**Hand-over after visit: robot-fighting club, Lithuania**

The club runs bouts in the 200 g antweight class and wants a 3D-printed wedge combat robot, driven by radio. It wins by getting its edge under an opponent and pushing it to a wall or out of the arena. They want 2 a year.

What they need:

- Ready to fight, 200 g at most.
- It travels in a tray compartment 140 x 125 x 35 mm.
- The floor is flat painted board. The front edge must lie on it and be no thicker than 0.5 mm.
- At least 0.6 m/s running free, and it must push a 200 g opponent that is lying on the wedge.
- Half an hour of driving per charge.
- It gets rammed, dropped and hooked. Count 50 N, held at one point: on the nose, top or belly, on a wheel upward or outward, and from the battery against whatever keeps it in.
- It must not stay standing on its tail.
- If the radio signal is lost, it stops driving within 0.2 s.
- A marshal must be able to cut the power from above without opening the robot, and see from above whether it is live.

What it must work with: their chargers take two-cell lithium polymer packs, 7.4 V, with an XH balance plug, and packs are charged outside the robot. Their 2.4 GHz transmitters pair with micro receivers that give an iBUS signal.

We are a small model and prototype shop: filament and resin printers, laser cutter, small mill and lathe, casting bench and electronics bench. Circuit boards, motors, batteries, fasteners and sheet stock come from mail-order suppliers.

## Design

Sizes are in mm. x runs rearward from the back of the wedge, y across, z up from the belly.

**What the bout asks for**

The 200 g limit and the 50 N knocks pull against each other, so each piece must earn its mass. Grip limits the push. The worst drive case has both robots at 200 g and the opponent at the top of the wedge.

**1. Two wheels and the edge**

The robot stands on two tyres and its front edge, so the edge rests on the floor. Four driven wheels would add two gearmotors at 9.5 g and two wheels at about 10 g. That takes the 172 g estimate to 211 g, over the limit.

The axle is 95.75 behind the edge and 12 above the belly. A 29 tyre reaches 2.5 below the belly, and the body leans nose down by 1.5 degrees. Steering comes from the speed difference of the wheels.

**2. A wedge in two materials**

The wedge is 78 long and rises to 21, at 14.8 degrees to the belly. It narrows from 107 at the back to 80 at the edge. From ahead it covers all but 2.6 of each tyre's width, though the tyres stand about 6 above it.

The front 25 is a separate tip in PLA, which is stiffer than the PETG behind it. Its edge is 0.4 thick, two printed layers. Three dovetails and glue hold it, and a head-on knock goes through the butt face. One print in PETG would save the joint but give a softer edge.

**3. Gearboxes outside the box**

Each gearmotor is 24 long without its terminals and shaft. Two inside the 57 wide box would leave 9 between them. With only the cans inside, 27 stays free, and the 26 wide controller board fits between them. With sides as solid, a box that covered the gearboxes would be 75 wide and add about 9 cm³ of plastic. The price is open gears.

**4. Holding the motors**

Screws into the gearbox's front face would need a plate there, but the tyre runs only 1 away. Instead, each can is squeezed from below into a saddle in the solid 14.5 thick side wall. A printed clamp does this with two screws, at an estimated 100 N each. Its ears stay 0.4 clear of the wall, so the pull goes into the can.

A catch 1.2 high on the clamp stands just outboard of the gearbox's rear plate. It stops the motor after 0.2 of outward travel.

**5. Drive**

- **Need:** the tyres carry about three quarters of the robot's 1.96 N, plus 1.96 x 78 / 95.75 = 1.6 N from the opponent, or 3.07 N together. With a grip coefficient of 1, each wheel needs 3.07 / 2 x 0.0145 = 0.022 N m.
- **Motor:** a 51.45:1 N20 gearmotor gives 0.023 N m rated and 0.092 N m at stall, so the tyres slip first.
- **Speed:** 420 rpm at 6 V becomes 518 rpm at 7.4 V. 518 / 60 x π x 0.029 = 0.79 m/s.
- **Shaft:** a 50 N landing at mid-tyre acts 9.0 from the start of the D section, whose modulus is about 2.0 mm³. 50 x 9.0 / 2.0 = 225 MPa. An outward pull at the tread is worse: 50 x 14.5 / 2.0 = 363 MPa. A landing on the tread's outer end is worst: 50 x 17.2 / 2.0 = 430 MPa. The gearbox's plain bush carries the reaction.

The wheel is glued straight onto the shaft. Its boss ends 0.3 from the bush, which keeps the overhang short.

**6. Battery in the thick end of the wedge**

The pack is 60 x 12.5 x 11.5. The room in the box is 33.5 x 28, so the pack cannot lie there. It lies crosswise in a bay 94 x 14.5 x 14, with at least 3 of ramp above it, measured upright. Its leads fill the right end and an arm that runs forward.

It comes out through a belly hatch with two tongues and three M2.5 screws in brass inserts. The hatch's arm sits off the middle, so it fits one way only. Soft foam takes up the play and the cells' swelling.

The hatch is FR4, which can't short a plug as metal could. In PETG I would allow it 35 N outward at one point, 15 N too little. The worst point is under the pack's rear left corner, 18 outside the line through the nearest tongue and screw:

- **Plate:** its modulus along that line is 16 x 1.8² / 6 = 8.6 mm³. 50 x 18 / 8.6 = 105 MPa, and FR4 bears about 340 MPa in bending.
- **Tongue's ledge in the chassis:** the corner levers at most 50 x 67.5 / 42 = 80 N onto it. 80 / (10 x 2) = 4 MPa in shear.
- **Insert:** the pack's front left corner pulls the nearest screw with 50 x 46.5 / 35 = 66 N. 66 / (π x 3.5 x 4) = 1.5 MPa round the insert.

**7. A back that cannot be stood on**

A flat back 21 high would let the robot stand on its tail. A triangular bumper puts a ridge 10.5 behind the box, at half height, so the robot topples off it. Leaning on ridge and screw heads, 22 apart, comes closest to a stand. With three quarters of the weight on the tyres, the mass centre then lies about 31 from the ridge, so the robot falls on.

**8. Control and stop**

One board carries a dual motor bridge, processor, regulator, switch and lamp. Each bridge holds its current to 0.7 A, so the robot draws 1.45 A at most, against 3 A for the battery plug. The program brakes both wheels 0.1 s after the last good frame.

The switch knob ends 0.4 under the lid's seat and is slid with a pen through a window. The lamp shows through the same window. A peg lets the lid seat only with its window over the switch.

**Making two a year**

- **Chassis:** PETG, printed on its belly at 70% infill, which gives the pusher weight. Screw seats that face down get two stepped bridge layers, so their holes print without support.
- **Tip:** PLA, printed solid on its underside.
- **Lid, clamps, hubs:** PETG, printed solid, each on its outer face.
- **Hatch:** milled from 3 mm FR4 sheet, wet because of the glass dust, with its inner corners filed square.
- **Tyres:** silicone, cast round the hubs, with lips and ribs that lock them on.
- **Battery pad, receiver tape:** laser-cut foam.
- **Controller board:** two-layer FR4, all parts on top.
- **Bought:** gearmotors, pack, receiver, connectors, switch, lamp, screws, inserts, label.

**Wires**

The battery pigtail is 24 AWG, about 70 long, and passes through a slanting way into the bay. Both halves of its plug come out with the pack and are parted in the open. The 28 AWG motor leads loop under the lid to plugs on the board. No wire crosses a moving joint.

**Assembly and service**

1. Melt the inserts into the belly. Glue in the tip, with both pieces on a flat plate.
2. Solder and program the board. Feed its pigtail into the bay and screw the board down.
3. Tape in the receiver and plug it in.
4. Push in each motor from outside, lift it into its saddle, clamp it from the belly and plug it in.
5. Glue on the wheels, with their tyres already cast.
6. Stick in the foam and lay in the pack. With the switch off, join its plug and tuck the pair into the arm. Hook in the hatch and screw it down.
7. Fit the lid, its four screws and the label.

For charging, only the hatch comes off.

**Check against the brief**

- **200 g:** 172 g estimated, about 183 g with the prints as sliced. To be tested on the scales.
- **Tray:** met, 124 x 112 x 31 over tyres and screw heads, in 140 x 125 x 35.
- **Edge:** 0.4 thick against 0.5, met. Contact along its whole width is to be tested on a flat plate.
- **0.6 m/s:** 0.79 m/s at 7.4 V and 0.66 m/s at the regulator's 6.2 V cut-off, both without the edge's drag. To be tested.
- **Pushing 200 g:** motor torque suffices at a grip coefficient of 1. Real grip is to be tested.
- **Half an hour:** with both motors at their fuses' 0.25 A holding current and 45 mA for the electronics, 0.3 / 0.545 = 0.55 h. Usable pack capacity is to be tested.
- **50 N held:** outward at the hatch, 105 MPa against about 340 MPa. Before release it must hold 50 N from the pack in a test. Nose, ramp, lid, box floor, wheels and an inward push on the hatch are to be tested, above all the output shafts and gearbox bushes. First the shaft's 430 MPa must be set against its yield stress, and the bush's pressure worked out. If either fails, the wheel needs a thicker shaft in a longer bearing.
- **Tail:** met by the ridge, though the robot may fall on its back.
- **Signal loss:** set to 0.1 s, to be tested. A receiver in failsafe may go on sending frames, so the program must recognise them within the 0.2 s.
- **Power cut and live light from above:** power cut met, with a pen; the light only above the 6.2 V cut-off. Under it the lamp is dark even with the switch on, and the motors are off too. A rested pack may wake them, so the cut-off must latch until the switch is cycled.
- **Charger and radio:** met by the two-cell pack with XH plug and the iBUS receiver.
- **2 a year:** met, with no production tooling beyond the tyre mould.

Trade-offs I accept: the gears are open to dirt. A damaged tip must be broken out of its glue. Two points stay open. The lid screws stand 7 proud and can be hooked. On its back the robot rests on nose and screw heads with its tyres off the floor, so it cannot drive. Shorter screws, sunk flush, must cure both.

design.py (build123d, millimetres) builds the pieces and their assembly, and ends with product, the parts list, where each made piece names the folder of its shop programs. Its other words: bodies: what moves as one, the first standing still; joins: how the copies of a body hold; joints: a tree, each at 0 in the pose drawn; holds_by: the pair that keeps a setting, or hand, or load; stops: copies that meet at the end of a range; rolls: how it runs on the floor; cables: drawn only; order: each copy with the way it comes from, and how far; show: about six seconds of the product at work; along: threaded on before the wire is fixed; carries: the load of its use; yearly: how many are made in a year; spec: the ratings, loads, sizes and flows of such a product; turn: leaves its place by turning; drives: what moves each axis; tools: tool points with their payload.

FILE: design.py
"""A printed two-wheeled wedge robot for the 200 g antweight class."""

import math

from build123d import *


# Body sizes run from the foot of the ramp's back: x rearward, y to the robot's right, z up from the belly.
HEIGHT = 21
FIT = 0.2  # play a side between printed pieces
LEAD_IN = 0.4
LAYER = 0.2  # of the prints: the slope is drawn plain, and its layers make the fine steps across it

# Wedge: a red ramp and a white tip on one slope, narrowing toward the edge
WEDGE_L = 78
TIP_L = 25
RAMP_L = WEDGE_L - TIP_L
BACK_W = 107
EDGE_W = 80
EDGE_T = 2 * LAYER
KEYS, KEY_PITCH = 3, 28  # dovetails under the ramp hold the tip
KEY_L, KEY_NECK, KEY_HEAD, KEY_H = 9, 10, 14, 3.6

# Box, bumper and lid
BOX_L, BOX_W = 35.5, 57
WALL, FLOOR = 2, 1.6
BUMPER_W, BUMPER_L, BUMPER_H = 74, 10.5, 20.4
BUMPER_LAND = 0.5  # one bead in place of a knife edge
LID_T = 3
RIM_Z = HEIGHT - LID_T
LID_POCKET = 1.4  # room for the motors' saddles, the lamp and the wires
LIP_T, LIP_H = 1.2, 1.4  # locates the lid between the side walls
PEG_AT, PEG_D, PEG_H = (30.5, 17.5), 3, 2.4  # under one corner, so that the lid seats only with its window over the switch
WINDOW_X, WINDOW_L, WINDOW_W = 27.2, 6.8, 9.6
LID_SCREW_DX, LID_SCREW_DY = 24, 48.5
LID_SCREW_D, LID_SCREW_PROUD = 3, 7
LID_SCREW_L = 20
LID_PILOT = 2.4  # in lid and wall alike: the heads stand proud, so the thread holds the lid
ROOM_L, ROOM_W = BOX_L - WALL, 28  # between solid sides, which take the motors and the screws
LID_SCREWS = [(BOX_L / 2 + i * LID_SCREW_DX / 2, j * LID_SCREW_DY / 2) for i in (-1, 1) for j in (-1, 1)]
LABEL_AT, LABEL_L, LABEL_W, LABEL_T = (11, 2.5), 18, 21, 0.1

# N20 micro metal gearmotor, from the gearbox's front face along the shaft
MOTOR_W, MOTOR_H = 12, 10
GEARBOX_L, CAN_L = 9, 15
PLATE_T, MID_PLATE = 0.8, 5.1
PILLAR_D, PILLAR_AT = 2.4, (3.6, -3)
LAY_SHAFT_AT, LAY_SHAFT_D, MODULE = (3, 2), 1, 0.15
BUSH_D, BUSH_L, BUSH_PLAY, JOURNAL_L = 3.9, 0.6, 0.04, 2
SHAFT_D, SHAFT_FLAT, SHAFT_L = 3, 2.5, 9.3
FACE_HOLE_D, FACE_HOLE_PITCH = 1.6, 9
TERMINAL_PITCH, TERMINAL_L, END_BOSS_D, END_BOSS_L = 7, 2, 5, 1.2
# Spur stages 32/15, 33/14, 35/13 and 38/10 = 51.45:1, as (shaft: 0 the centre, teeth, from, to)
GEARS = [(0, 15, 6.6, 8.2), (1, 32, 7.2, 7.9), (1, 14, 3.9, 7.2), (0, 33, 4, 4.8), (0, 13, 2.6, 4), (-1, 35, 2.8, 3.6), (-1, 10, 1, 2.8), (0, 38, 1, 2.3)]

# Axle. A clamp in the belly squeezes each can up into a saddle in the box's side, and its catch stands between the gearbox's plates.
AXLE_X, AXLE_Z = BOX_L / 2, 12
GEARBOX_Y = BOX_W / 2 + GEARBOX_L
SADDLE_SPAN, SADDLE_T = 15.6, 2.2  # over the can's upper flat
SLOT_H, SLOT_CHAMFER = 15, 1.6  # the slot under the saddle leaves the can to bear on its two round shoulders
CATCH_H, GEAR_ROOM = 1.2, 2.85  # the catch clears the first gear, whichever flat of the motor is up
EAR_L, EAR_W, EAR_T, EAR_R = 27, 8, 4.6, 2
CLAMP_GAP = 0.4  # stays open over the ears, so that the screws' pull, about 100 N each, goes into the can
CLAMP_SCREW_DX, CLAMP_SCREW_Y, CLAMP_SCREW_SINK = 19.2, 20, 0.2
CLAMP_SCREW_D, CLAMP_SCREW_L, CLAMP_PILOT, CLAMP_CLEAR = 2.5, 12, 2, 2.8

# Wheel, from the tyre's inner face outward
TYRE_GAP, TYRE_D, TYRE_W, TYRE_OPENING, TYRE_LIP = 1, 29, 17.6, 18.5, 1.5
TYRE_INNER_R, TYRE_OUTER_R = 1.5, 0.6
RIM_BORE = 17.3
RIM_D = 20.5
RIBS, RIB_W, RIB_H = 12, 1.6, 1  # key the tyre to the rim
SPOKES, SPOKE_W, HUB_BOSS_D = 6, 2, 6
HUB_END_PLAY = 0.3
HUB_GLUE_PLAY = 0.3  # on the diameter, of which printing takes 0.1 to 0.2
STOP_D, STOP_T = 2, 1  # ring on which the shaft ends

# Battery bay across the thick end of the ramp. A slim pack lies at its left end; the leads fill the right end and an arm that runs forward from it.
BATTERY_L, BATTERY_W, BATTERY_H, CAP_L = 60, 12.5, 11.5, 3  # the length includes the sleeved cap over the tabs
BATTERY_PLAY = 0.5  # at each end
BAY_BACK, BAY_L, BAY_W, BAY_H = -2, 14.5, 94, 14  # takes a pack that is 0.5 over size each way; the cells swell toward the foam
BAY_CHAMFER = 1.5  # over the foam, so that the ramp is 3 thick or more above the pack
BAY_FRONT = BAY_BACK - BAY_L
BATTERY_X, BATTERY_Y = BAY_BACK - BATTERY_W / 2, BATTERY_PLAY + (BATTERY_L - BAY_W) / 2
ARM_FRONT, ARM_Y, ARM_W, ARM_H = -38, 33, 12, 8.6
STOP_RIB_L, STOP_RIB_T = 4.5, 2  # end stop of the pack, on the bay's front wall
PAD_L, PAD_W, PAD_T, PAD_R = 30, 6, 3, 1  # soft foam, squeezed to 2
WAY_Z, WAY_W, WAY_H = 6.6, 7, 7  # slanting way of the board's pigtail into the bay, through which its socket passes

# Hatch in the belly: two tongues hook its rear edge, and three screwed tabs hold its front
HATCH_T, HATCH_BEVEL = 1.8, 1
TONGUE_DY, TONGUE_W, TONGUE_L, TONGUE_T = 42, 10, 2, 2.6
TAB_T, TAB_W, TAB_REACH = 3, 10, 4.5  # the reach is from the bay's wall to the screw
TABS = [((BAY_FRONT - TAB_REACH, -35), 0), ((BAY_FRONT - TAB_REACH, 0), 0), ((-30, ARM_Y - ARM_W / 2 - TAB_REACH), 90)]  # screw and turn
HATCH_SCREW_D, HATCH_SCREW_L, HATCH_HEAD_D, HATCH_CLEAR = 2.5, 8, 5.6, 2.9  # ISO 10642 M2.5
INSERT_D, INSERT_L = 3.5, 4  # the hole that this insert asks for, not its size over the knurl, which melts into the wall and isn't drawn

# Controller board between the motors; places on it are from its middle
BOARD_X, BOARD_Z, BOARD_L, BOARD_W, BOARD_T, BOARD_R = 18.7, 5.6, 28, 26, 1.6, 1
BOARD_TOP = BOARD_Z + BOARD_T
BOARD_SCREWS, BOARD_SCREW_L, STANDOFF_D = [(-11, -10), (11, 10)], 6.5, 5.4
TAPPING_D, TAPPING_PILOT, TAPPING_CLEAR = 2.2, 1.75, 2.4
BOARD_NESTS, NEST_W = [(-BOARD_L / 2, BOARD_W / 2), (BOARD_L / 2, -BOARD_W / 2)], 5  # locate the other two corners
SWITCH_AT, SWITCH_PITCH, SWITCH_HOLE = (10.2, 0), 4.7, 1.6
SWITCH_L, SWITCH_W, SWITCH_H = 12.7, 6.6, 6.4
KNOB_W, KNOB_H, KNOB_TRAVEL = 3.5, 4, 2.4  # it ends under the lid, and is slid with a pen through the window
LAMP_AT, LAMP_PITCH, LAMP_HOLE = (6.2, -2.5), 2.54, 0.9  # its flange stands on the switch, and its lens under the window
MOTOR_SOCKETS = [(-3, -3.1), (-3, 3.1)]
SIGNAL_SOCKET = (-10.8, -2.5)
PIGTAIL_PADS, PIGTAIL_HOLE = [(-10.5, 9.5), (-8.5, 7.5)], 1  # plus and minus

# JST connectors as (ways, pitch, length, width, height, mated height, pin, hole in the board)
RCY2 = (2, 2.5, 6.4, 4, 16, 22, 0.64, 0)
XH3 = (3, 2.5, 9.8, 5.1, 7, 8.7, 0.64, 0)
PH2 = (2, 2, 5.9, 4.5, 6, 8, 0.5, 0.75)
ZH3 = (3, 1.5, 6, 3.5, 4.5, 5.6, 0.5, 0.73)
PIN_L, SHROUD_T, SHROUD_FLOOR, ROW_OFFSET, PLUG_GRIP = 3.4, 0.5, 1.2, 0.5, 0.04
RCY_FLOOR = 8  # the crimped end of the socket
RCY_AT = (-32.5, 36.6, HATCH_T + RCY2[2] / 2)  # the socket's back; the pair lies on edge in the arm
BALANCE_AT = (-4.4, 39, HATCH_T + XH3[2] / 2)  # the balance plug's back; it lies on edge at the bay's end

# Receiver on the box's front wall
RECEIVER_Y, RECEIVER_Z, RECEIVER_L, RECEIVER_H, RECEIVER_T = -4, 8, 15, 12, 0.8
TAPE_L, TAPE_W, TAPE_T = 13, 10, 1
AERIAL_L = 31  # a quarter wave
SUPPLY_WIRE, BALANCE_WIRE, MOTOR_WIRE, SIGNAL_WIRE, AERIAL_WIRE = 1.3, 1, 0.85, 0.8, 0.6  # 24, 26, 28, 28 and 32 AWG
MOTOR_LOOP_X, SIGNAL_LOOP_Y = 3, 11.5  # where the leads' slack turns back, under the lid
BEND = 3.3  # a wire's bend radius in diameters

# The body leans nose down until the edge and both tyres touch the floor.
REACH = WEDGE_L + AXLE_X
LEAN = math.degrees(math.asin(TYRE_D / 2 / math.hypot(REACH, AXLE_Z)) - math.atan2(AXLE_Z, REACH))
BODY = Location((0, 0, 0), (0, -LEAN, 0)) * Location((WEDGE_L, 0, 0))

ON_BASE = (Align.CENTER, Align.CENTER, Align.MIN)
HANGING = (Align.CENTER, Align.CENTER, Align.MAX)


def wedge_height(x):
    return HEIGHT + (HEIGHT - EDGE_T) * x / WEDGE_L


def wedge_half_width(x):
    return (BACK_W + (BACK_W - EDGE_W) * x / WEDGE_L) / 2


def pin_row(ways, pitch):
    return [(k - (ways - 1) / 2) * pitch for k in range(ways)]


def wedge(front, back):
    """The stretch of the wedge between two stations."""
    with BuildPart() as part:
        with BuildSketch(Plane.XZ):
            Polygon((front, 0), (back, 0), (back, wedge_height(back)), (front, wedge_height(front)), align=None)
        extrude(amount=BACK_W / 2, both=True)
        with BuildSketch():
            Polygon(*[(x, side * wedge_half_width(x)) for x, side in ((front, -1), (back, -1), (back, 1), (front, 1))], align=None)
        extrude(amount=HEIGHT, mode=Mode.INTERSECT)
    return part.part


def dovetails(play=0):
    with BuildSketch() as sketch:
        with Locations((-RAMP_L, 0)), GridLocations(0, KEY_PITCH, 1, KEYS):
            Polygon((0, -KEY_NECK / 2 - play), (KEY_L + play, -KEY_HEAD / 2 - play), (KEY_L + play, KEY_HEAD / 2 + play), (0, KEY_NECK / 2 + play), align=None)
    return sketch.sketch


def can_section(width=MOTOR_W, height=MOTOR_H):
    """An N20 can, round with two flats."""
    with BuildSketch() as sketch:
        Circle(width / 2)
        Rectangle(2 * width, height, mode=Mode.INTERSECT)
    return sketch.sketch


def shaft_section(play=0):
    """The N20's 3 mm D shaft, 2.5 over the flat."""
    with BuildSketch() as sketch:
        Circle((SHAFT_D + play) / 2)
        with Locations((0, SHAFT_FLAT - SHAFT_D / 2 + play / 2)):
            Rectangle(2 * SHAFT_D, SHAFT_D, align=(Align.CENTER, Align.MIN), mode=Mode.SUBTRACT)
    return sketch.sketch


def bay_plan(grown=0):
    """The bay and its arm, seen from below."""
    with BuildSketch() as sketch:
        with Locations((BAY_BACK - BAY_L / 2, 0)):
            Rectangle(BAY_L + 2 * grown, BAY_W + 2 * grown)
        with Locations(((ARM_FRONT + BAY_BACK) / 2, ARM_Y)):
            Rectangle(BAY_BACK - ARM_FRONT + 2 * grown, ARM_W + 2 * grown)
    return sketch.sketch


def hatch_blank(play=0):
    """A plate whose bevelled sides bear on the bay's walls under a knock, and the blocks for its tabs."""
    with BuildPart() as blank:
        extrude(bay_plan(HATCH_BEVEL - play), amount=HATCH_T)
        chamfer(blank.edges().group_by(Axis.Z)[-1], HATCH_BEVEL)
        with BuildSketch():
            with Locations(*[Location(*tab) for tab in TABS]), Locations((TAB_W / 4, 0)):
                RectangleRounded(1.5 * TAB_W + 2 * (FIT - play), TAB_W + 2 * (FIT - play), TAB_W / 4 - play)
        extrude(amount=TAB_T)
    return blank.part


def bridge_steps(span, hole):
    """Over a seat's roof, which spans along y: two layers that close in on a hole by straight bridges, one each way."""
    with BuildPart() as steps:
        Box(hole + FIT, span, LAYER, align=ON_BASE)
        Box(hole + FIT, hole + FIT, 2 * LAYER, align=ON_BASE)
    return steps.part


def battery_stop():
    """A rib that grows out of the bay's front wall at 45 degrees, with a lead-in for the pack."""
    foot = HATCH_T + 2 * FIT
    with BuildPart() as rib:
        with BuildSketch(Plane.XZ.offset(-BATTERY_Y - BATTERY_L / 2 - BATTERY_PLAY)):
            with Locations((BAY_FRONT, 0)):
                Polygon((-WALL, foot - WALL), (STOP_RIB_L, foot + STOP_RIB_L), (STOP_RIB_L, BAY_H), (-WALL, BAY_H), align=None)
        extrude(amount=-STOP_RIB_T)
        chamfer(rib.faces().sort_by(Axis.Y)[0].edges().sort_by(Axis.Z)[0], 2 * LEAD_IN)
    return rib.part


def ribbed_rim():
    with BuildSketch() as sketch:
        Circle(RIM_D / 2)
        with PolarLocations(RIM_D / 2, RIBS):
            Rectangle(2 * RIB_H, RIB_W)
    return sketch.sketch


def make_chassis():
    with BuildPart() as chassis:
        # Ramp, box and the bumper whose ridge tips the robot off its tail
        add(wedge(-RAMP_L, 0))
        with Locations((BOX_L / 2, 0, 0)):
            Box(BOX_L, BOX_W, RIM_Z, align=ON_BASE)
        with BuildSketch(Plane.XZ):
            with Locations((BOX_L, 0)):
                Polygon((0, 0), (BUMPER_LAND, 0), (BUMPER_L, BUMPER_H / 2), (BUMPER_LAND, BUMPER_H), (0, BUMPER_H), align=None)
        extrude(amount=BUMPER_W / 2, both=True)

        # The room in the box, and the holes for the lid's screws and peg
        with Locations((ROOM_L / 2, 0, FLOOR)):
            Box(ROOM_L, ROOM_W, HEIGHT, align=ON_BASE, mode=Mode.SUBTRACT)
        with Locations(*[(x, y, RIM_Z) for x, y in LID_SCREWS]):
            CounterSinkHole(LID_PILOT / 2, LID_PILOT / 2 + LEAD_IN / 2, LID_SCREW_L - LID_SCREW_PROUD - LID_T + 1, 90)
        with Locations((*PEG_AT, RIM_Z)):
            CounterSinkHole(PEG_D / 2 + FIT, PEG_D / 2 + FIT + LEAD_IN, PEG_H + 2 * FIT, 90)

        # Motor saddles, whose roofs take a knock on a wheel; the gearbox's upper corners stop on the wall beside them
        roof_end, slot = BOX_W / 2 - WALL - FIT, MOTOR_W + 2 * FIT
        with Locations((AXLE_X, 0, AXLE_Z)), GridLocations(0, ROOM_W / 2 + roof_end, 1, 2):
            Box(SADDLE_SPAN, roof_end - ROOM_W / 2, MOTOR_H / 2 + SADDLE_T, align=ON_BASE)
        for start in (ROOM_W / 2, -BOX_W / 2):
            with BuildSketch(Plane.XZ.offset(start)) as way_in:
                with Locations((AXLE_X, SLOT_H / 2)):
                    Rectangle(slot, SLOT_H)
                chamfer(way_in.vertices().group_by(Axis.Y)[-1], SLOT_CHAMFER)
                with Locations((AXLE_X, AXLE_Z)):
                    add(can_section(MOTOR_W, MOTOR_H + 2 * FIT))
            extrude(amount=(BOX_W - ROOM_W) / 2, mode=Mode.SUBTRACT)
        chamfer(chassis.edges().filter_by(Axis.Z).filter_by(lambda e: abs(abs(e.center().X - AXLE_X) - slot / 2) + abs(abs(e.center().Y) - BOX_W / 2) < 0.01), LEAD_IN)

        # Seats of the clamps' ears, and the pilots of their screws
        with BuildSketch():
            with Locations((AXLE_X, 0)), GridLocations(0, 2 * CLAMP_SCREW_Y, 1, 2):
                RectangleRounded(EAR_L + 2 * FIT, EAR_W + 2 * FIT, EAR_R + FIT)
        extrude(amount=EAR_T + CLAMP_GAP, mode=Mode.SUBTRACT)
        with Locations((AXLE_X, 0, EAR_T + CLAMP_GAP)), GridLocations(CLAMP_SCREW_DX, 2 * CLAMP_SCREW_Y, 2, 2):
            Cylinder(CLAMP_PILOT / 2, CLAMP_SCREW_L - EAR_T + 1, align=ON_BASE, mode=Mode.SUBTRACT)
            add(bridge_steps(EAR_W + 2 * FIT, CLAMP_PILOT), mode=Mode.SUBTRACT)

        # Standoffs of the board, and its corner nests with their lead-in
        with Locations((BOARD_X, 0, FLOOR)):
            with Locations(*BOARD_SCREWS):
                Cylinder(STANDOFF_D / 2, BOARD_Z - FLOOR, align=ON_BASE)
            with Locations(*BOARD_NESTS):
                Box(NEST_W, NEST_W, BOARD_TOP - FIT - FLOOR, align=ON_BASE)
        for z, play in ((BOARD_Z, FIT), (BOARD_TOP, FIT + LEAD_IN)):
            with BuildSketch(Plane.XY.offset(z)):
                with Locations((BOARD_X, 0)):
                    Rectangle(BOARD_L + 2 * play, BOARD_W + 2 * play)
        loft(mode=Mode.SUBTRACT)
        with Locations(*[(BOARD_X + x, y, BOARD_Z) for x, y in BOARD_SCREWS]):
            CounterSinkHole(TAPPING_PILOT / 2, TAPPING_PILOT / 2 + LEAD_IN, BOARD_Z, 90)

        # Battery bay with the pack's end stop, and the arm
        with BuildSketch(Plane.XZ) as bay:
            with Locations((BAY_BACK - BAY_L / 2, BAY_H / 2)):
                Rectangle(BAY_L, BAY_H)
            chamfer(bay.vertices().group_by(Axis.Y)[-1].sort_by(Axis.X)[0], BAY_CHAMFER)
        extrude(amount=BAY_W / 2, both=True, mode=Mode.SUBTRACT)
        add(battery_stop())
        with BuildSketch(Plane.XZ.offset(-ARM_Y)) as arm:
            with Locations(((ARM_FRONT + BAY_FRONT) / 2, ARM_H / 2)):
                Rectangle(BAY_FRONT - ARM_FRONT, ARM_H)
            chamfer(arm.vertices().group_by(Axis.Y)[-1].sort_by(Axis.X)[0], BAY_CHAMFER)
        extrude(amount=ARM_W / 2, both=True, mode=Mode.SUBTRACT)

        # The pigtail's way: an open corner of the room, then through the bay's back wall
        with BuildSketch(Plane.XY.offset(WAY_Z)):
            with Locations((0, ROOM_W / 2)):
                Polygon((0, 0), (WAY_W, 0), (0, WAY_W), align=None)
        extrude(amount=RIM_Z - WAY_Z, mode=Mode.SUBTRACT)
        with BuildSketch(Plane.XY.offset(WAY_Z)):
            with Locations((0, ROOM_W / 2)):
                Polygon((0, 0), (0, WAY_W), (BAY_BACK, WAY_W - BAY_BACK), (BAY_BACK, -BAY_BACK), align=None)
        extrude(amount=WAY_H, mode=Mode.SUBTRACT)

        # Hatch seat, slots in which the tongues swing, and insert holes
        add(hatch_blank(), mode=Mode.SUBTRACT)
        tip, top = TONGUE_L + FIT, TONGUE_T + 3 * FIT
        with BuildSketch(*[Plane.XZ.offset(y) for y in pin_row(2, TONGUE_DY)]):
            with Locations((BAY_BACK + HATCH_BEVEL, 0)):
                Polygon((-HATCH_BEVEL, 0), (0, 0), (tip, tip), (tip, top), (-HATCH_BEVEL, top), align=None)
        extrude(amount=TONGUE_W / 2 + FIT, both=True, mode=Mode.SUBTRACT)
        with Locations(*[Location((*at, TAB_T), turn) for at, turn in TABS]):
            Cylinder(INSERT_D / 2, HATCH_SCREW_L + 1 - TAB_T, align=ON_BASE, mode=Mode.SUBTRACT)
            add(bridge_steps(TAB_W + 2 * FIT, INSERT_D), mode=Mode.SUBTRACT)

        # Pockets for the tip's keys; the glue fills the play while both lie on a flat plate
        extrude(dovetails(FIT), amount=KEY_H + LAYER, mode=Mode.SUBTRACT)
    return chassis.part


def make_tip():
    with BuildPart() as tip:
        add(wedge(-WEDGE_L, -RAMP_L))
        extrude(dovetails(), amount=KEY_H)
        chamfer(tip.edges().filter_by(lambda e: abs(e.center().Z - KEY_H) < 0.01 and e.center().X > 1 - RAMP_L), LEAD_IN)
    return tip.part


def make_lid():
    with BuildPart() as lid:
        with Locations((BOX_L / 2, 0, 0)):
            Box(BOX_L - 2 * FIT, BOX_W, LID_T, align=ON_BASE)
        # Pocket over saddles, wires and lamp; a collar stays beside and behind the window
        with BuildSketch():
            with Locations((AXLE_X, 0)):
                Rectangle(SADDLE_SPAN + 4 * FIT, BOX_W - 2 * WALL)
            with Locations((WALL, 0)):
                Rectangle(AXLE_X, ROOM_W, align=(Align.MIN, Align.CENTER))
            with Locations((WINDOW_X + WINDOW_L / 2, 0)), GridLocations(0, WINDOW_W + LIP_T, 1, 2):
                Rectangle(WINDOW_L, LIP_T, align=(Align.MAX, Align.CENTER), mode=Mode.SUBTRACT)
        extrude(amount=LID_POCKET, mode=Mode.SUBTRACT)
        with Locations((ROOM_L - FIT - LIP_T / 2, 0, 0)):
            Box(LIP_T, ROOM_W - 2 * FIT, LIP_H, align=HANGING)
        chamfer(lid.faces().sort_by(Axis.Z)[0].edges().filter_by(Axis.X), 2 * LEAD_IN)
        with Locations(PEG_AT):
            Cylinder(PEG_D / 2, PEG_H, align=HANGING)
        chamfer(lid.faces().sort_by(Axis.Z)[0].edges(), LEAD_IN)
        with Locations((WINDOW_X, 0, 0)):
            Box(WINDOW_L, WINDOW_W, LID_T, align=ON_BASE, mode=Mode.SUBTRACT)
        with Locations(*[(x, y, LID_T) for x, y in LID_SCREWS]):
            CounterSinkHole(LID_PILOT / 2, LID_SCREW_D / 2, LID_T, 90)
    return lid.part


def make_hatch():
    with BuildPart() as hatch:
        add(hatch_blank(FIT))
        with BuildSketch(Plane.XY.offset(HATCH_T)):
            add(bay_plan(FIT))
        extrude(amount=TAB_T, mode=Mode.SUBTRACT)
        chamfer(hatch.edges().group_by(Axis.Z)[-1], LEAD_IN)
        # The tongues lean back at 45 degrees, over the ledges of their slots
        heel = HATCH_BEVEL - FIT
        with BuildSketch(*[Plane.XZ.offset(y) for y in pin_row(2, TONGUE_DY)]):
            with Locations((BAY_BACK, 0)):
                Polygon((-FIT, 0), (heel, 0), (heel + TONGUE_L, TONGUE_L), (heel + TONGUE_L, TONGUE_T), (TONGUE_T - HATCH_T, TONGUE_T), (0, HATCH_T), (-FIT, HATCH_T), align=None)
        extrude(amount=TONGUE_W / 2, both=True)
        with Locations(*[Location((*at, 0), (180, 0, 0)) for at, turn in TABS]):
            CounterSinkHole(HATCH_CLEAR / 2, HATCH_HEAD_D / 2, TAB_T, 90)
    return hatch.part


def make_motor_clamp():
    """A bed for the can's lower flat, as it lies under the left axle, with two ears and a catch for the N20 gearbox's rear plate."""
    inner, wall, outer = ROOM_W / 2 + FIT, BOX_W / 2, GEARBOX_Y - MID_PLATE - PLATE_T - FIT
    bed = AXLE_Z - MOTOR_H / 2
    with BuildPart() as clamp:
        with BuildSketch():
            with Locations((0, -CLAMP_SCREW_Y)):
                RectangleRounded(EAR_L, EAR_W, EAR_R)
        extrude(amount=EAR_T)
        chamfer(clamp.edges().group_by(Axis.Z)[-1], LEAD_IN)
        with BuildSketch(Plane.XZ.offset(inner)) as block:
            Rectangle(MOTOR_W, bed + CATCH_H, align=(Align.CENTER, Align.MIN))
            chamfer(block.vertices().group_by(Axis.Y)[-1], FIT)
        extrude(amount=outer - inner)
        with BuildSketch(Plane.XZ):
            with Locations((0, AXLE_Z)):
                add(can_section(MOTOR_W + 2 * FIT))
        extrude(amount=wall, mode=Mode.SUBTRACT)
        # The plate's groove with its lead-in; what stands beyond it is the catch
        half, top, mouth = PLATE_T / 2 + FIT, CATCH_H + FIT, 0.3
        with BuildSketch(Plane.YZ):
            with Locations((-wall - PLATE_T / 2, bed - FIT)):
                Polygon((-half, 0), (half, 0), (half, top - mouth), (half + mouth, top), (-half - mouth, top), (-half, top - mouth), align=None)
        extrude(amount=MOTOR_W / 2, both=True, mode=Mode.SUBTRACT)
        with BuildSketch(Plane.XZ.offset(wall)):
            with Locations((0, AXLE_Z - LAY_SHAFT_AT[1])), GridLocations(2 * LAY_SHAFT_AT[0], 0, 2, 1):
                Circle(GEAR_ROOM)
        extrude(amount=outer - wall, mode=Mode.SUBTRACT)
        with Locations(*[Location((x, -CLAMP_SCREW_Y, 0), (180, 0, 0)) for x in pin_row(2, CLAMP_SCREW_DX)]):
            CounterSinkHole(CLAMP_CLEAR / 2, CLAMP_SCREW_D + CLAMP_SCREW_SINK, EAR_T, 90)
    return clamp.part


def make_hub():
    inner, outer, nose = TYRE_LIP, TYRE_W - TYRE_LIP, BUSH_L + HUB_END_PLAY - TYRE_GAP
    shaft_end = SHAFT_L - TYRE_GAP
    with BuildPart() as hub:
        with BuildSketch(Plane.XY.offset(inner)):
            add(ribbed_rim())
            Circle(RIM_BORE / 2, mode=Mode.SUBTRACT)
            with PolarLocations(0, SPOKES):
                Rectangle((RIM_D + RIM_BORE) / 4, SPOKE_W, align=(Align.MIN, Align.CENTER))
        extrude(amount=outer - inner)
        with Locations((0, 0, nose)):
            Cylinder(HUB_BOSS_D / 2, outer - nose, align=ON_BASE)
        # D bore for the N20 shaft, its stop ring, and the open bore through which a pin drives the shaft out
        with BuildSketch(Plane.XY.offset(nose)):
            add(shaft_section(HUB_GLUE_PLAY))
        extrude(amount=shaft_end - nose, mode=Mode.SUBTRACT)
        chamfer(hub.faces().sort_by(Axis.Z)[0].inner_wires()[0].edges(), LEAD_IN)
        with BuildSketch(Plane.XZ):
            Polygon((0, shaft_end), (STOP_D / 2, shaft_end), (STOP_D / 2, shaft_end + STOP_T), (SHAFT_D / 2, shaft_end + 2 * STOP_T), (SHAFT_D / 2, outer), (0, outer), align=None)
        revolve(axis=Axis.Z, mode=Mode.SUBTRACT)
    return hub.part


def make_tyre():
    with BuildPart() as tyre:
        Cylinder(TYRE_D / 2, TYRE_W, align=ON_BASE)
        fillet(tyre.edges().sort_by(Axis.Z)[0], TYRE_INNER_R)
        fillet(tyre.edges().sort_by(Axis.Z)[-1], TYRE_OUTER_R)
        Hole(TYRE_OPENING / 2)
        with BuildSketch(Plane.XY.offset(TYRE_LIP)):
            add(ribbed_rim())
        extrude(amount=TYRE_W - 2 * TYRE_LIP, mode=Mode.SUBTRACT)
    return tyre.part


def sheet_pad(length, width, thickness):
    with BuildPart() as pad:
        with BuildSketch():
            RectangleRounded(length, width, PAD_R)
        extrude(amount=thickness)
    return pad.part


def make_battery_pad():
    return sheet_pad(PAD_L, PAD_W, PAD_T)


def make_receiver_tape():
    return sheet_pad(TAPE_L, TAPE_W, TAPE_T)


def make_controller_board():
    with BuildPart() as board:
        with BuildSketch():
            RectangleRounded(BOARD_L, BOARD_W, BOARD_R)
            rows = [(BOARD_SCREWS, [(0, 0)], TAPPING_CLEAR),
                    (PIGTAIL_PADS, [(0, 0)], PIGTAIL_HOLE),
                    ([SWITCH_AT], [(0, y) for y in pin_row(3, SWITCH_PITCH)], SWITCH_HOLE),
                    ([LAMP_AT], [(0, y) for y in pin_row(2, LAMP_PITCH)], LAMP_HOLE),
                    (MOTOR_SOCKETS, [(x, 0) for x in pin_row(*PH2[:2])], PH2[-1]),
                    ([SIGNAL_SOCKET], [(0, y) for y in pin_row(*ZH3[:2])], ZH3[-1])]
            for places, pins, hole in rows:
                with Locations(*places), Locations(*pins):
                    Circle(hole / 2, mode=Mode.SUBTRACT)
        extrude(amount=BOARD_T)
    return board.part


# Bought parts

def make_motor_can():
    back = -GEARBOX_L - CAN_L
    with BuildPart() as can:
        with BuildSketch(Plane.XY.offset(back)):
            add(can_section())
        extrude(amount=CAN_L)
        with Locations((0, 0, back)):
            Cylinder(END_BOSS_D / 2, END_BOSS_L, align=HANGING)
            with GridLocations(TERMINAL_PITCH, 0, 2, 1):
                Box(0.3, 1.5, TERMINAL_L, align=HANGING)
    return can.part


def make_gearbox():
    """Three plates on two pillars, with the open spur train between them and the output bush."""
    x, y = LAY_SHAFT_AT
    with BuildPart() as gearbox:
        with BuildSketch(*[Plane.XY.offset(-z) for z in (0, MID_PLATE, GEARBOX_L - PLATE_T)]):
            RectangleRounded(MOTOR_W, MOTOR_H, 0.6)
        extrude(amount=-PLATE_T)
        with PolarLocations(0, 2), Locations(PILLAR_AT):
            Cylinder(PILLAR_D / 2, GEARBOX_L, align=HANGING)
        with Locations(*[(shaft * x, shaft * y) for shaft in (-1, 0, 1)]):
            Cylinder(LAY_SHAFT_D / 2, GEARBOX_L, align=HANGING)
        for shaft, teeth, start, end in GEARS:
            with BuildSketch(Plane.XY.offset(-end)):
                with Locations((shaft * x, shaft * y)):
                    Polygon(*[Vector(MODULE * (teeth / 2 + (-1) ** k), 0).rotate(Axis.Z, 180 * k / teeth) for k in range(2 * teeth)], align=None)
            extrude(amount=end - start)
        Cylinder(BUSH_D / 2, BUSH_L, align=ON_BASE)
        with Locations((0, 0, BUSH_L)):
            Hole((SHAFT_D + BUSH_PLAY) / 2, BUSH_L + JOURNAL_L + BUSH_PLAY)
        with GridLocations(FACE_HOLE_PITCH, 0, 2, 1):
            Hole(FACE_HOLE_D / 2, PLATE_T)
    return gearbox.part


def make_output_shaft():
    with BuildPart() as shaft:
        with Locations((0, 0, BUSH_L + FIT)):
            Cylinder(SHAFT_D / 2, BUSH_L + FIT + JOURNAL_L, align=HANGING)
        extrude(shaft_section(), amount=SHAFT_L)
        chamfer(shaft.faces().sort_by(Axis.Z)[-1].edges(), 0.2)
    return shaft.part


def make_battery():
    """Two pouch cells side by side, with a sleeved cap over their tabs."""
    with BuildPart() as battery:
        with BuildSketch(Plane.XZ.offset(BATTERY_L / 2)):
            with Locations((0, BATTERY_H / 2)), GridLocations(BATTERY_W / 2, 0, 2, 1):
                RectangleRounded(BATTERY_W / 2, BATTERY_H, BATTERY_W / 8)
        extrude(amount=CAP_L - BATTERY_L)
        with Locations((0, (BATTERY_L - CAP_L) / 2, BATTERY_H / 2)):
            Box(BATTERY_W - 1, CAP_L, BATTERY_H - 1)
    return battery.part


def make_receiver():
    with BuildPart() as receiver:
        Box(RECEIVER_L, RECEIVER_H, RECEIVER_T, align=ON_BASE)
        # Radio chip, processor, crystal and bind button
        for x, y, size in ((-3.5, 1.5, (4, 4, 0.9)), (3, -2, (5, 5, 0.9)), (-4, -3.5, (3.2, 2.5, 0.8)), (4, 3, (4, 3, 2))):
            with Locations((x, y, RECEIVER_T)):
                Box(*size, align=ON_BASE)
        # The aerial rises from the upper edge and runs along under the lid
        x, top, z = 1 - RECEIVER_L / 2, RIM_Z - RECEIVER_Z - AERIAL_WIRE, RECEIVER_T / 2
        with BuildLine() as run:
            FilletPolyline((x, RECEIVER_H / 2 - 1, z), (x, top, z), (x + AERIAL_L - (top - RECEIVER_H / 2), top, z), radius=BEND * AERIAL_WIRE)
        with BuildSketch(Plane(run.line @ 0, z_dir=run.line % 0)):
            Circle(AERIAL_WIRE / 2)
        sweep()
    return receiver.part


def make_switch():
    with BuildPart() as switch:
        Box(SWITCH_W, SWITCH_L, SWITCH_H, align=ON_BASE)
        with Locations((0, 0, SWITCH_H)):
            Box(KNOB_W + 0.1, KNOB_W + KNOB_TRAVEL, SWITCH_H / 2, align=HANGING, mode=Mode.SUBTRACT)
        with GridLocations(0, SWITCH_PITCH, 1, 3):
            Box(1.2, 0.7, PIN_L, align=HANGING)
    return switch.part


def make_switch_knob():
    with BuildPart() as knob:
        with Locations((0, 0, SWITCH_H / 2)):
            Box(KNOB_W, KNOB_W, SWITCH_H / 2 + KNOB_H, align=ON_BASE)
        chamfer(knob.faces().sort_by(Axis.Z)[-1].edges(), 0.3)
    return knob.part


def make_lamp():
    with BuildPart() as lamp:
        Cylinder(1.5, 5.2, align=ON_BASE)
        fillet(lamp.edges().sort_by(Axis.Z)[-1], 1.45)
        Cylinder(1.9, 1, align=ON_BASE)
        with GridLocations(LAMP_PITCH, 0, 2, 1):
            Box(0.5, 0.5, SWITCH_H + PIN_L, align=HANGING)
    return lamp.part


def plug_nose(length, width):
    """The section of a plug in its shroud, with the rib that keys it."""
    with BuildSketch() as sketch:
        with Locations((0, ROW_OFFSET)):
            Rectangle(length - 2 * SHROUD_T, width - 2 * SHROUD_T)
            Rectangle(1, width / 2, align=(Align.CENTER, Align.MAX))
    return sketch.sketch


def jst_socket(ways, pitch, length, width, height, mated, pin, hole, floor=SHROUD_FLOOR):
    """A shroud with its pins, which have tails if it stands in a board."""
    tail = PIN_L if hole else 0
    with BuildPart() as socket:
        with Locations((0, ROW_OFFSET, 0)):
            Box(length, width, height, align=ON_BASE)
        with BuildSketch(Plane.XY.offset(floor)):
            add(plug_nose(length, width))
        extrude(amount=height, mode=Mode.SUBTRACT)
        with Locations((0, 0, -tail)), GridLocations(pitch, 0, ways, 1):
            Box(pin, pin, tail + height - 1, align=ON_BASE)
    return socket.part


def jst_plug(ways, pitch, length, width, height, mated, pin, hole, floor=SHROUD_FLOOR):
    with BuildPart() as plug:
        with BuildSketch(Plane.XY.offset(floor)):
            add(plug_nose(length + PLUG_GRIP, width + PLUG_GRIP))
        extrude(amount=mated - floor)
        with Locations((0, ROW_OFFSET, mated)):
            Box(length, width - 2 * SHROUD_T, 0.8, align=HANGING)
        with GridLocations(pitch, 0, ways, 1):
            Box(pin, pin, height - 0.8, align=ON_BASE, mode=Mode.SUBTRACT)
    return plug.part


def make_label():
    with BuildPart() as label:
        Box(LABEL_L, LABEL_W, LABEL_T, align=ON_BASE)
    return label.part


def cross_recess(span, depth):
    """A cross recess that sinks from z = 0."""
    with BuildPart() as recess:
        with BuildSketch(Plane.XZ, Plane.YZ):
            Polygon((-span / 2, 0), (-span / 8, -depth), (span / 8, -depth), (span / 2, 0), align=None)
        extrude(amount=span / 9, both=True)
    return recess.part


def wood_screw(d, length):
    r = d / 2
    with BuildPart() as screw:
        with BuildSketch(Plane.XZ):
            Polygon((0, -length), (0.1, -length), (r, 1.2 * d - length), (r, -r), (d, 0), (0, 0), align=None)
        revolve(axis=Axis.Z)
        add(cross_recess(1.2 * d, 0.6 * d), rotation=(0, 0, 20), mode=Mode.SUBTRACT)
    return screw.part


def tapping_screw(length):
    r = TAPPING_D / 2
    with BuildPart() as screw:
        with BuildSketch(Plane.XZ):
            Polygon((0, -length), (0.2, -length), (r, 1.8 - length), (r, 0), (2.1, 0), (2.1, 1.1), (1.4, 1.8), (0, 1.8), align=None)
        revolve(axis=Axis.Z)
        with Locations((0, 0, 1.8)):
            add(cross_recess(2.2, 1.2), mode=Mode.SUBTRACT)
    return screw.part


def make_hatch_screw():
    r, head = HATCH_SCREW_D / 2, HATCH_HEAD_D / 2
    with BuildPart() as screw:
        with BuildSketch(Plane.XZ):
            Polygon((0, -HATCH_SCREW_L), (r - 0.25, -HATCH_SCREW_L), (r, 0.25 - HATCH_SCREW_L), (r, r - head), (head, 0), (0, 0), align=None)
        revolve(axis=Axis.Z)
        with BuildSketch():
            RegularPolygon(0.75, 6, major_radius=False)
        extrude(amount=-1.1, mode=Mode.SUBTRACT)
    return screw.part


def make_insert():
    with BuildPart() as insert:
        Cylinder(INSERT_D / 2, INSERT_L, align=HANGING)
        Hole(HATCH_SCREW_D / 2)
    return insert.part


def point(x, y, z):
    """A point of the body, as it stands on the floor."""
    return list((BODY * Location((x, y, z))).position)


def way(x, y, z):
    """A direction of the body, as it stands on the floor."""
    return list(Vector(x, y, z).rotate(Axis.Y, -LEAN))


def wire(d, colour, *corners):
    """A wire along straight runs between corners, with a round bend at each."""
    corners = [Vector(corner) for corner in corners]
    runs = [(b - a).normalized() for a, b in zip(corners, corners[1:])]
    stations = [(corners[0], runs[0])]
    for corner, before, after in zip(corners[1:], runs, runs[1:]):
        half = math.radians(before.get_angle(after)) / 2
        reach, sag = BEND * d * math.tan(half), BEND * d * (1 / math.cos(half) - 1)
        stations += [(corner - before * reach, before), (corner + (after - before).normalized() * sag, (before + after).normalized()), (corner + after * reach, after)]
    stations.append((corners[-1], runs[-1]))
    kept = [s for s, following in zip(stations, stations[1:]) if (s[0] - following[0]).length > d / 2] + stations[-1:]
    return {"d": d, "finish": f"{colour} rubber", "through": [["body", point(*at), way(*along)] for at, along in kept]}


def harness():
    wires = []
    # The board's pigtail, about 70 long: through the wall, down the arm and back to its socket, which so comes well out of the belly with the pack.
    # The pack's lead goes from its cap to the plug.
    (back, lane, axis), bend, cap = RCY_AT, BEND * SUPPLY_WIRE, BATTERY_Y + BATTERY_L / 2
    over, out, plug = BALANCE_AT[0], lane - 2 * bend, back + RCY2[5]
    for k, ((u, v), dz, colour) in enumerate(zip(PIGTAIL_PADS, pin_row(*RCY2[:2]), ("red", "black"))):
        x, high, z = BOARD_X + u, BOARD_TOP + bend + k * SUPPLY_WIRE, axis + dz
        wires.append(wire(SUPPLY_WIRE, colour, (x, v, BOARD_TOP), (x, v, high), (over, x + v - over, high), (x + v - out, out, (high + z) / 2), (BAY_FRONT, out, z),
                          (back - bend, out, z), (back - bend, lane, z), (back, lane, z)))
        wires.append(wire(SUPPLY_WIRE, colour, (plug + bend, cap, z), (plug + bend, lane, z), (plug, lane, z)))
    # The balance lead, for the charger: minus, the tap between the cells, and plus
    x, y, axis = BALANCE_AT
    for dz, colour in zip(pin_row(*XH3[:2]), ("black", "blue", "red")):
        wires.append(wire(BALANCE_WIRE, colour, (x, cap, axis + dz), (x, y, axis + dz)))
    # Each motor's terminals up, round a loop under the lid, and down into its plug
    terminal, plug, bend = BOX_W / 2 - CAN_L - TERMINAL_L, BOARD_TOP + PH2[5], BEND * MOTOR_WIRE
    for side, (u, v), colours in zip((-1, 1), MOTOR_SOCKETS, (("red", "black"), ("black", "red"))):
        for k, (dx, pin, colour) in enumerate(zip(pin_row(2, TERMINAL_PITCH), pin_row(*PH2[:2]), colours)):
            x, y, top, end = AXLE_X + dx, side * (terminal - bend), plug + bend + k * MOTOR_WIRE, BOARD_X + u + pin
            wires.append(wire(MOTOR_WIRE, colour, (x, side * terminal, AXLE_Z), (x, y, AXLE_Z), (x, y, top), (MOTOR_LOOP_X, y, top), (MOTOR_LOOP_X, v, top), (end, v, top), (end, v, plug)))
    # From the receiver's end, round a loop, to its plug: signal, 3.3 V and ground
    x, edge, plug, bend, (u, v) = TAPE_T + RECEIVER_T / 2, RECEIVER_Y + RECEIVER_L / 2, BOARD_TOP + ZH3[5], BEND * SIGNAL_WIRE, SIGNAL_SOCKET
    for k, (dy, colour) in enumerate(zip(pin_row(*ZH3[:2]), ("orange", "red", "brown"))):
        z, top, end = RECEIVER_Z + RECEIVER_H / 4 + k, plug + bend + k * SIGNAL_WIRE, BOARD_X + u
        wires.append(wire(SIGNAL_WIRE, colour, (x, edge, z), (x, edge + bend / 2, z), (x + 1, SIGNAL_LOOP_Y, top), (end, SIGNAL_LOOP_Y, top), (end, v - dy, top), (end, v - dy, plug)))
    return wires

if __name__ == "__main__":
    sides = [BODY * Location((AXLE_X, 0, AXLE_Z), (0, 0, turn)) for turn in (0, 180)]  # left, right
    axles = [side * Location((0, -GEARBOX_Y, 0), (90, 0, 0)) for side in sides]
    wheels = [axle * Location((0, 0, TYRE_GAP)) for axle in axles]
    on_board = BODY * Location((BOARD_X, 0, BOARD_TOP))
    motor_ports = [on_board * Location(at, turn) for at, turn in zip(MOTOR_SOCKETS, (180, 0))]
    signal_port = on_board * Location(SIGNAL_SOCKET, 90)
    battery_port = BODY * Location(Plane(RCY_AT, x_dir=(0, 0, 1), z_dir=(1, 0, 0)))
    balance_port = BODY * Location(Plane(BALANCE_AT, x_dir=(0, 0, 1), z_dir=(0, -1, 0))) * Location((0, 0, -XH3[5]))
    on_front_wall = BODY * Location(Plane.YZ) * Location((RECEIVER_Y, RECEIVER_Z, 0))
    hatch_holes = [BODY * Location((*at, 0), (180, 0, 0)) for at, turn in TABS]

    hub, tyre, clamp = make_hub(), make_tyre(), make_motor_clamp()
    can, gearbox, shaft = make_motor_can(), make_gearbox(), make_output_shaft()
    lid_screw, clamp_screw, board_screw = wood_screw(LID_SCREW_D, LID_SCREW_L), wood_screw(CLAMP_SCREW_D, CLAMP_SCREW_L), tapping_screw(BOARD_SCREW_L)
    hatch_screw, insert, motor_socket, motor_plug = make_hatch_screw(), make_insert(), jst_socket(*PH2), jst_plug(*PH2)

    assembly = Compound(children=[
        BODY * make_chassis(),  # Chassis-1
        BODY * make_tip(),  # Tip-1
        BODY * Location((0, 0, RIM_Z)) * make_lid(),  # Lid-1
        *[BODY * Location((x, y, HEIGHT + LID_SCREW_PROUD)) * lid_screw for x, y in LID_SCREWS],  # Lid screw
        BODY * Location((*LABEL_AT, HEIGHT)) * make_label(),  # Label-1
        *[wheel * hub for wheel in wheels],  # Hub
        *[wheel * tyre for wheel in wheels],  # Tyre
        *[axle * can for axle in axles],  # Motor can
        *[axle * gearbox for axle in axles],  # Gearbox
        *[axle * shaft for axle in axles],  # Output shaft
        *[side * Location((0, 0, -AXLE_Z)) * clamp for side in sides],  # Motor clamp
        *[side * Location((x, -CLAMP_SCREW_Y, CLAMP_SCREW_SINK - AXLE_Z), (180, 0, 0)) * clamp_screw for side in sides for x in pin_row(2, CLAMP_SCREW_DX)],  # Clamp screw
        BODY * Location((BOARD_X, 0, BOARD_Z)) * make_controller_board(),  # Controller board-1
        *[on_board * Location(at) * board_screw for at in BOARD_SCREWS],  # Board screw
        on_board * Location(SWITCH_AT) * make_switch(),  # Power switch-1
        on_board * Location(SWITCH_AT) * Location((0, KNOB_TRAVEL / 2)) * make_switch_knob(),  # Switch knob-1
        on_board * Location((*LAMP_AT, SWITCH_H), 90) * make_lamp(),  # Power lamp-1
        *[port * motor_socket for port in motor_ports],  # Motor socket
        *[port * motor_plug for port in motor_ports],  # Motor plug
        signal_port * jst_socket(*ZH3),  # Signal socket-1
        signal_port * jst_plug(*ZH3),  # Signal plug-1
        on_front_wall * make_receiver_tape(),  # Receiver tape-1
        on_front_wall * Location((0, 0, TAPE_T)) * make_receiver(),  # Receiver-1
        battery_port * jst_socket(*RCY2, RCY_FLOOR),  # Battery socket-1
        battery_port * jst_plug(*RCY2, RCY_FLOOR),  # Battery plug-1
        balance_port * jst_plug(*XH3),  # Balance plug-1
        BODY * Location((BATTERY_X, BATTERY_Y, HATCH_T)) * make_battery(),  # Battery-1
        BODY * Location(Plane.YZ) * Location((BATTERY_Y, HATCH_T + BATTERY_H / 2, BAY_FRONT)) * make_battery_pad(),  # Battery pad-1
        BODY * make_hatch(),  # Hatch-1
        *[hole * Location((0, 0, -TAB_T)) * insert for hole in hatch_holes],  # Insert
        *[hole * hatch_screw for hole in hatch_holes],  # Hatch screw
    ])

RED = "#b8201f plastic"
GEARMOTOR = "N20 gear motor 6 V, 51.45:1, 420 rpm, stall 0.092 N m at 0.7 A"
SWITCH = "slide switch SPDT 3 A 30 V DC with detent, SS12D10G4"
UP, DOWN, REARWARD = way(0, 0, 1), way(0, 0, -1), way(1, 0, 0)
LEFT, RIGHT = [0, -1, 0], [0, 1, 0]

product = {
    "name": "Wedge combat robot",
    "yearly": 2,
    "pieces": {
        "Chassis": {"folder": "chassis", "material": "PETG", "finish": RED},
        "Tip": {"folder": "tip", "material": "PLA", "finish": "#f0f0e8 plastic"},
        "Lid": {"folder": "lid", "material": "PETG", "finish": RED},
        "Hatch": {"folder": "hatch", "material": "FR4", "finish": "#c8cc94 plastic"},
        "Motor clamp": {"folder": "motor_clamp", "material": "PETG", "finish": RED},
        "Hub": {"folder": "hub", "material": "PETG", "finish": RED},
        "Tyre": {"folder": "tyre", "material": "silicone", "finish": "#f83c26 rubber"},
        "Battery pad": {"folder": "battery_pad", "material": "foam", "finish": "dark grey foam"},
        "Receiver tape": {"folder": "receiver_tape", "material": "foam", "finish": "white foam"},
        "Controller board": {"folder": "controller_board", "material": "FR4", "finish": "green plastic"},
        "Motor can": {"bought": GEARMOTOR, "material": "steel", "finish": "zinc steel", "grams": 5.5},
        "Gearbox": {"bought": GEARMOTOR, "material": "steel", "finish": "blackened steel", "grams": 3.5},  # steel gears between brass plates
        "Output shaft": {"bought": GEARMOTOR, "material": "steel", "finish": "steel", "grams": 0.5},
        "Battery": {"bought": "LiPo battery 2S 7.4 V 300 mAh 35C with discharge and balance leads, 60 x 12.5 x 11.5", "finish": "#27348b plastic", "grams": 18},
        "Receiver": {"bought": "2.4 GHz micro receiver 3.3 to 10 V 30 mA, iBUS output with failsafe, 15 x 12", "finish": "#1c3f8f plastic", "grams": 0.9},
        "Power switch": {"bought": SWITCH, "finish": "black plastic", "grams": 1.3},
        "Switch knob": {"bought": SWITCH, "finish": "black plastic", "grams": 0.2},
        "Power lamp": {"bought": "green 3 mm LED 20 mA, leads cut to 10", "finish": "green plastic", "grams": 0.1},
        "Motor socket": {"bought": "JST PH socket B2B-PH-K 2 A", "finish": "white plastic", "grams": 0.15},
        "Motor plug": {"bought": "JST PH plug PHR-2 2 A", "finish": "white plastic", "grams": 0.15},
        "Signal socket": {"bought": "JST ZH socket B3B-ZR 1 A", "finish": "white plastic", "grams": 0.1},
        "Signal plug": {"bought": "JST ZH plug ZHR-3 1 A", "finish": "white plastic", "grams": 0.1},
        "Battery socket": {"bought": "JST RCY socket 3 A on a pigtail", "finish": "red plastic", "grams": 0.3},
        "Battery plug": {"bought": "JST RCY plug 3 A", "finish": "red plastic", "grams": 0.3},  # comes on the pack
        "Balance plug": {"bought": "JST XH plug XHP-3 3 A", "finish": "white plastic", "grams": 0.3},  # comes on the pack
        "Label": {"bought": "self-adhesive paper label 21 x 18", "material": "paper", "finish": "white paint", "grams": 0.04},
        "Lid screw": {"bought": "WOOD 3x20", "finish": "zinc steel"},
        "Clamp screw": {"bought": "WOOD 2.5x12"},
        "Board screw": {"bought": "TAPPING 2.2x6.5"},
        "Hatch screw": {"bought": "ISO10642 M2.5x8"},  # with a nylon locking patch
        "Insert": {"bought": "INSERT M2.5x4"},
    },
    "bodies": {
        "body": ["Chassis-1"],
        "left wheel": ["Output shaft-1", "Hub-1", "Tyre-1"],
        "right wheel": ["Output shaft-2", "Hub-2", "Tyre-2"],
        "knob": ["Switch knob-1"],
    },
    "joins": [
        ["Tip-1", "Chassis-1", "glue"],
        ["Label-1", "Lid-1", "glue"],
        *[[f"Insert-{n}", "Chassis-1", "press"] for n in (1, 2, 3)],  # melted in by its knurl, flush with the seat
        *[[f"Tyre-{n}", f"Hub-{n}", "overmould"] for n in (1, 2)],  # cast cold round the hub, and held by lips and ribs
        *[[f"Hub-{n}", f"Output shaft-{n}", "glue"] for n in (1, 2)],
        *[[part, "Controller board-1", "solder"] for part in ("Power switch-1", "Power lamp-1", "Motor socket-1", "Motor socket-2", "Signal socket-1")],
        *[[f"{kind} plug-{n}", f"{kind} socket-{n}", "press"] for kind, n in (("Motor", 1), ("Motor", 2), ("Signal", 1), ("Battery", 1))],  # pushed into a friction lock, and pulled by hand
        *[[f"Motor can-{n}", f"Motor clamp-{n}", "clamp"] for n in (1, 2)],
        ["Battery pad-1", "Chassis-1", "glue"],
        ["Receiver tape-1", "Chassis-1", "glue"],
        ["Receiver-1", "Receiver tape-1", "glue"],
    ],  # label, battery pad and tape bring their own adhesive
    "joints": [
        {"name": "left wheel", "type": "hinge", "on": "body", "moves": "left wheel", "at": point(AXLE_X, -GEARBOX_Y, AXLE_Z), "axis": LEFT},
        {"name": "right wheel", "type": "hinge", "on": "body", "moves": "right wheel", "at": point(AXLE_X, GEARBOX_Y, AXLE_Z), "axis": LEFT},
        {"name": "power", "type": "slide", "on": "body", "moves": "knob", "at": point(BOARD_X + SWITCH_AT[0], 0, BOARD_TOP + SWITCH_H), "axis": LEFT,
         "range": [0, KNOB_TRAVEL], "holds_by": ["Switch knob-1", "Power switch-1"]},
    ],
    "stops": [{"joint": "power", "at": end, "between": ["Switch knob-1", "Power switch-1"]} for end in (0, KNOB_TRAVEL)],
    "drives": [{"joint": joint, "by": [f"Gearbox-{n}", f"Output shaft-{n}"], "rated": 0.023, "peak": 0.092, "speed": 2520, "brake": False} for n, joint in ((1, "left wheel"), (2, "right wheel"))],
    "rolls": {"along": [-1, 0, 0], "wheels": [["left wheel", "Tyre-1"], ["right wheel", "Tyre-2"]]},
    # The work is an opponent of the same class on the wedge.
    "tools": [{"on": "Tip-1", "at": point(-RAMP_L, 0, wedge_height(-RAMP_L)), "payload_kg": 0.2}],
    "carries": [{"on": ["Chassis-1"], "newtons": 2}],
    # VBAT, 7.4 V (8.4 full), 1.45 A at most: pack (10 A), 24 AWG pair, RCY plug and pigtail (3 A), resettable fuse (2 A), power switch (3 A).
    # The pack comes out for charging, by its RCY and balance plugs.
    # +3V3, 45 mA: regulator on the board, for the processor, the lamp and the receiver, whose signal is 3.3 V too.
    # Under 6.2 V the regulator shuts off, and the bridges sleep with it: that is the pack's protection against deep discharge.
    # Left and right motor: bridges A and B of the DRV8848 (1 A steady), which chop at 0.7 A in a start, reversal or jam; PH plug (2 A), 28 AWG pair.
    # Each motor has a resettable fuse that holds 0.25 A and trips at 0.5 A, so a jammed one is cut off within seconds.
    # Receiver: ground, 3.3 V and iBUS by the ZH plug to the processor, whose program mixes the wheels and brakes both 0.1 s after the last good frame.
    # Stop: the power switch, under the lid's window, cuts both rails. There are no encoders or brakes.
    "cables": harness(),
    "order": [
        {"put": ["Chassis-1"]},
        {"put": ["Insert-1", "Insert-2", "Insert-3"], "from": DOWN, "travel": 12},
        {"put": ["Tip-1"], "from": DOWN, "travel": 12},
        {"group": "controller", "steps": [
            {"put": ["Controller board-1"]},
            {"put": ["Motor socket-1", "Motor socket-2", "Signal socket-1"], "from": UP, "travel": 10},
            {"put": ["Power switch-1", "Switch knob-1"], "from": UP, "travel": 18},
            {"put": ["Power lamp-1"], "from": UP, "travel": 18},  # then the pigtail is soldered in, and the processor is programmed at its two pads
        ]},
        {"put": ["@controller"], "from": UP, "travel": 25},  # the pigtail's socket goes ahead, through its way into the bay
        {"put": ["Board screw-1", "Board screw-2"], "from": UP, "travel": 25},
        {"group": "radio", "steps": [{"put": ["Receiver-1"]}, {"put": ["Receiver tape-1"], "from": way(-1, 0, 0), "travel": 5}]},
        {"put": ["@radio"], "path": [way(0.5, 0, 0), way(0, 0, 22)]},
        {"put": ["Signal plug-1"], "from": UP, "travel": 8},
        *[step for n, side, outward in ((1, -1, LEFT), (2, 1, RIGHT)) for step in (
            {"put": [f"Motor can-{n}", f"Gearbox-{n}", f"Output shaft-{n}"], "path": [way(0, 0, -1), way(0, side * 45, 0)]},
            {"put": [f"Motor clamp-{n}"], "from": DOWN, "travel": 15},
            {"put": [f"Clamp screw-{2 * n - 1}", f"Clamp screw-{2 * n}"], "from": DOWN, "travel": 20},
            {"put": [f"Motor plug-{n}"], "from": UP, "travel": 16},
            {"group": f"wheel {n}", "steps": [{"put": [f"Hub-{n}"]}, {"put": [f"Tyre-{n}"], "from": outward, "travel": 20}]},  # the tyre is cast in place
            {"put": [f"@wheel {n}"], "from": outward, "travel": 20},
        )],
        {"put": ["Battery pad-1"], "path": [way(2, 0, 0), way(0, 0, -18)]},
        {"put": ["Battery-1", "Balance plug-1"], "from": DOWN, "travel": 20},
        {"group": "supply", "steps": [{"put": ["Battery socket-1"]}, {"put": ["Battery plug-1"], "from": REARWARD, "travel": 12}]},  # mated in the open, below the belly
        {"put": ["@supply"], "from": DOWN, "travel": 20},
        {"put": ["Hatch-1"], "turn": {"at": point(BAY_BACK + HATCH_BEVEL - FIT, 0, 0), "axis": LEFT, "angle": 12}, "from": way(-1, 0, -1), "travel": 12},
        {"put": ["Hatch screw-1", "Hatch screw-2", "Hatch screw-3"], "from": DOWN, "travel": 14},
        {"put": ["Lid-1"], "from": UP, "travel": 15},
        {"put": [f"Lid screw-{n}" for n in (1, 2, 3, 4)], "from": UP, "travel": 22},
        {"put": ["Label-1"], "from": UP, "travel": 12},
    ],
    "show": [
        {"move": {"power": KNOB_TRAVEL}, "seconds": 0.5},
        {"light": True, "seconds": 0.5},
        {"move": {"roll": -60}, "seconds": 1},
        {"move": {"roll": 120}, "seconds": 1},
        {"move": {"roll": 200}, "seconds": 1.5, "steady": True},
        {"move": {"roll": 0}, "seconds": 1.5},
    ],
    "spec": {
        "grams": 172,
        "size": [124, 112, 31],
        "volts": 7.4,
        "run_hours": 0.5,
        # A head-on hit at full speed, a thumb on the lid, on the bay's roof and on its hatch, the pack thrown against the hatch,
        # a hard landing on one wheel, and an opponent that hooks it
        "loads": [
            {"on": "Tip-1", "newtons": 50, "way": REARWARD},
            {"on": "Lid-1", "newtons": 50, "way": DOWN},
            {"on": "Chassis-1", "newtons": 50, "way": DOWN, "at": point(BATTERY_X - BATTERY_W / 4, BATTERY_Y, wedge_height(BATTERY_X - BATTERY_W / 4))},
            {"on": "Hatch-1", "newtons": 50, "way": UP, "at": point(BATTERY_X, BATTERY_Y, 0)},
            {"on": "Hatch-1", "newtons": 50, "way": DOWN, "at": point(BATTERY_X, BATTERY_Y, HATCH_T)},
            {"on": "Tyre-1", "newtons": 50, "way": UP},
            {"on": "Tyre-1", "newtons": 50, "way": LEFT},
        ],
    },
}
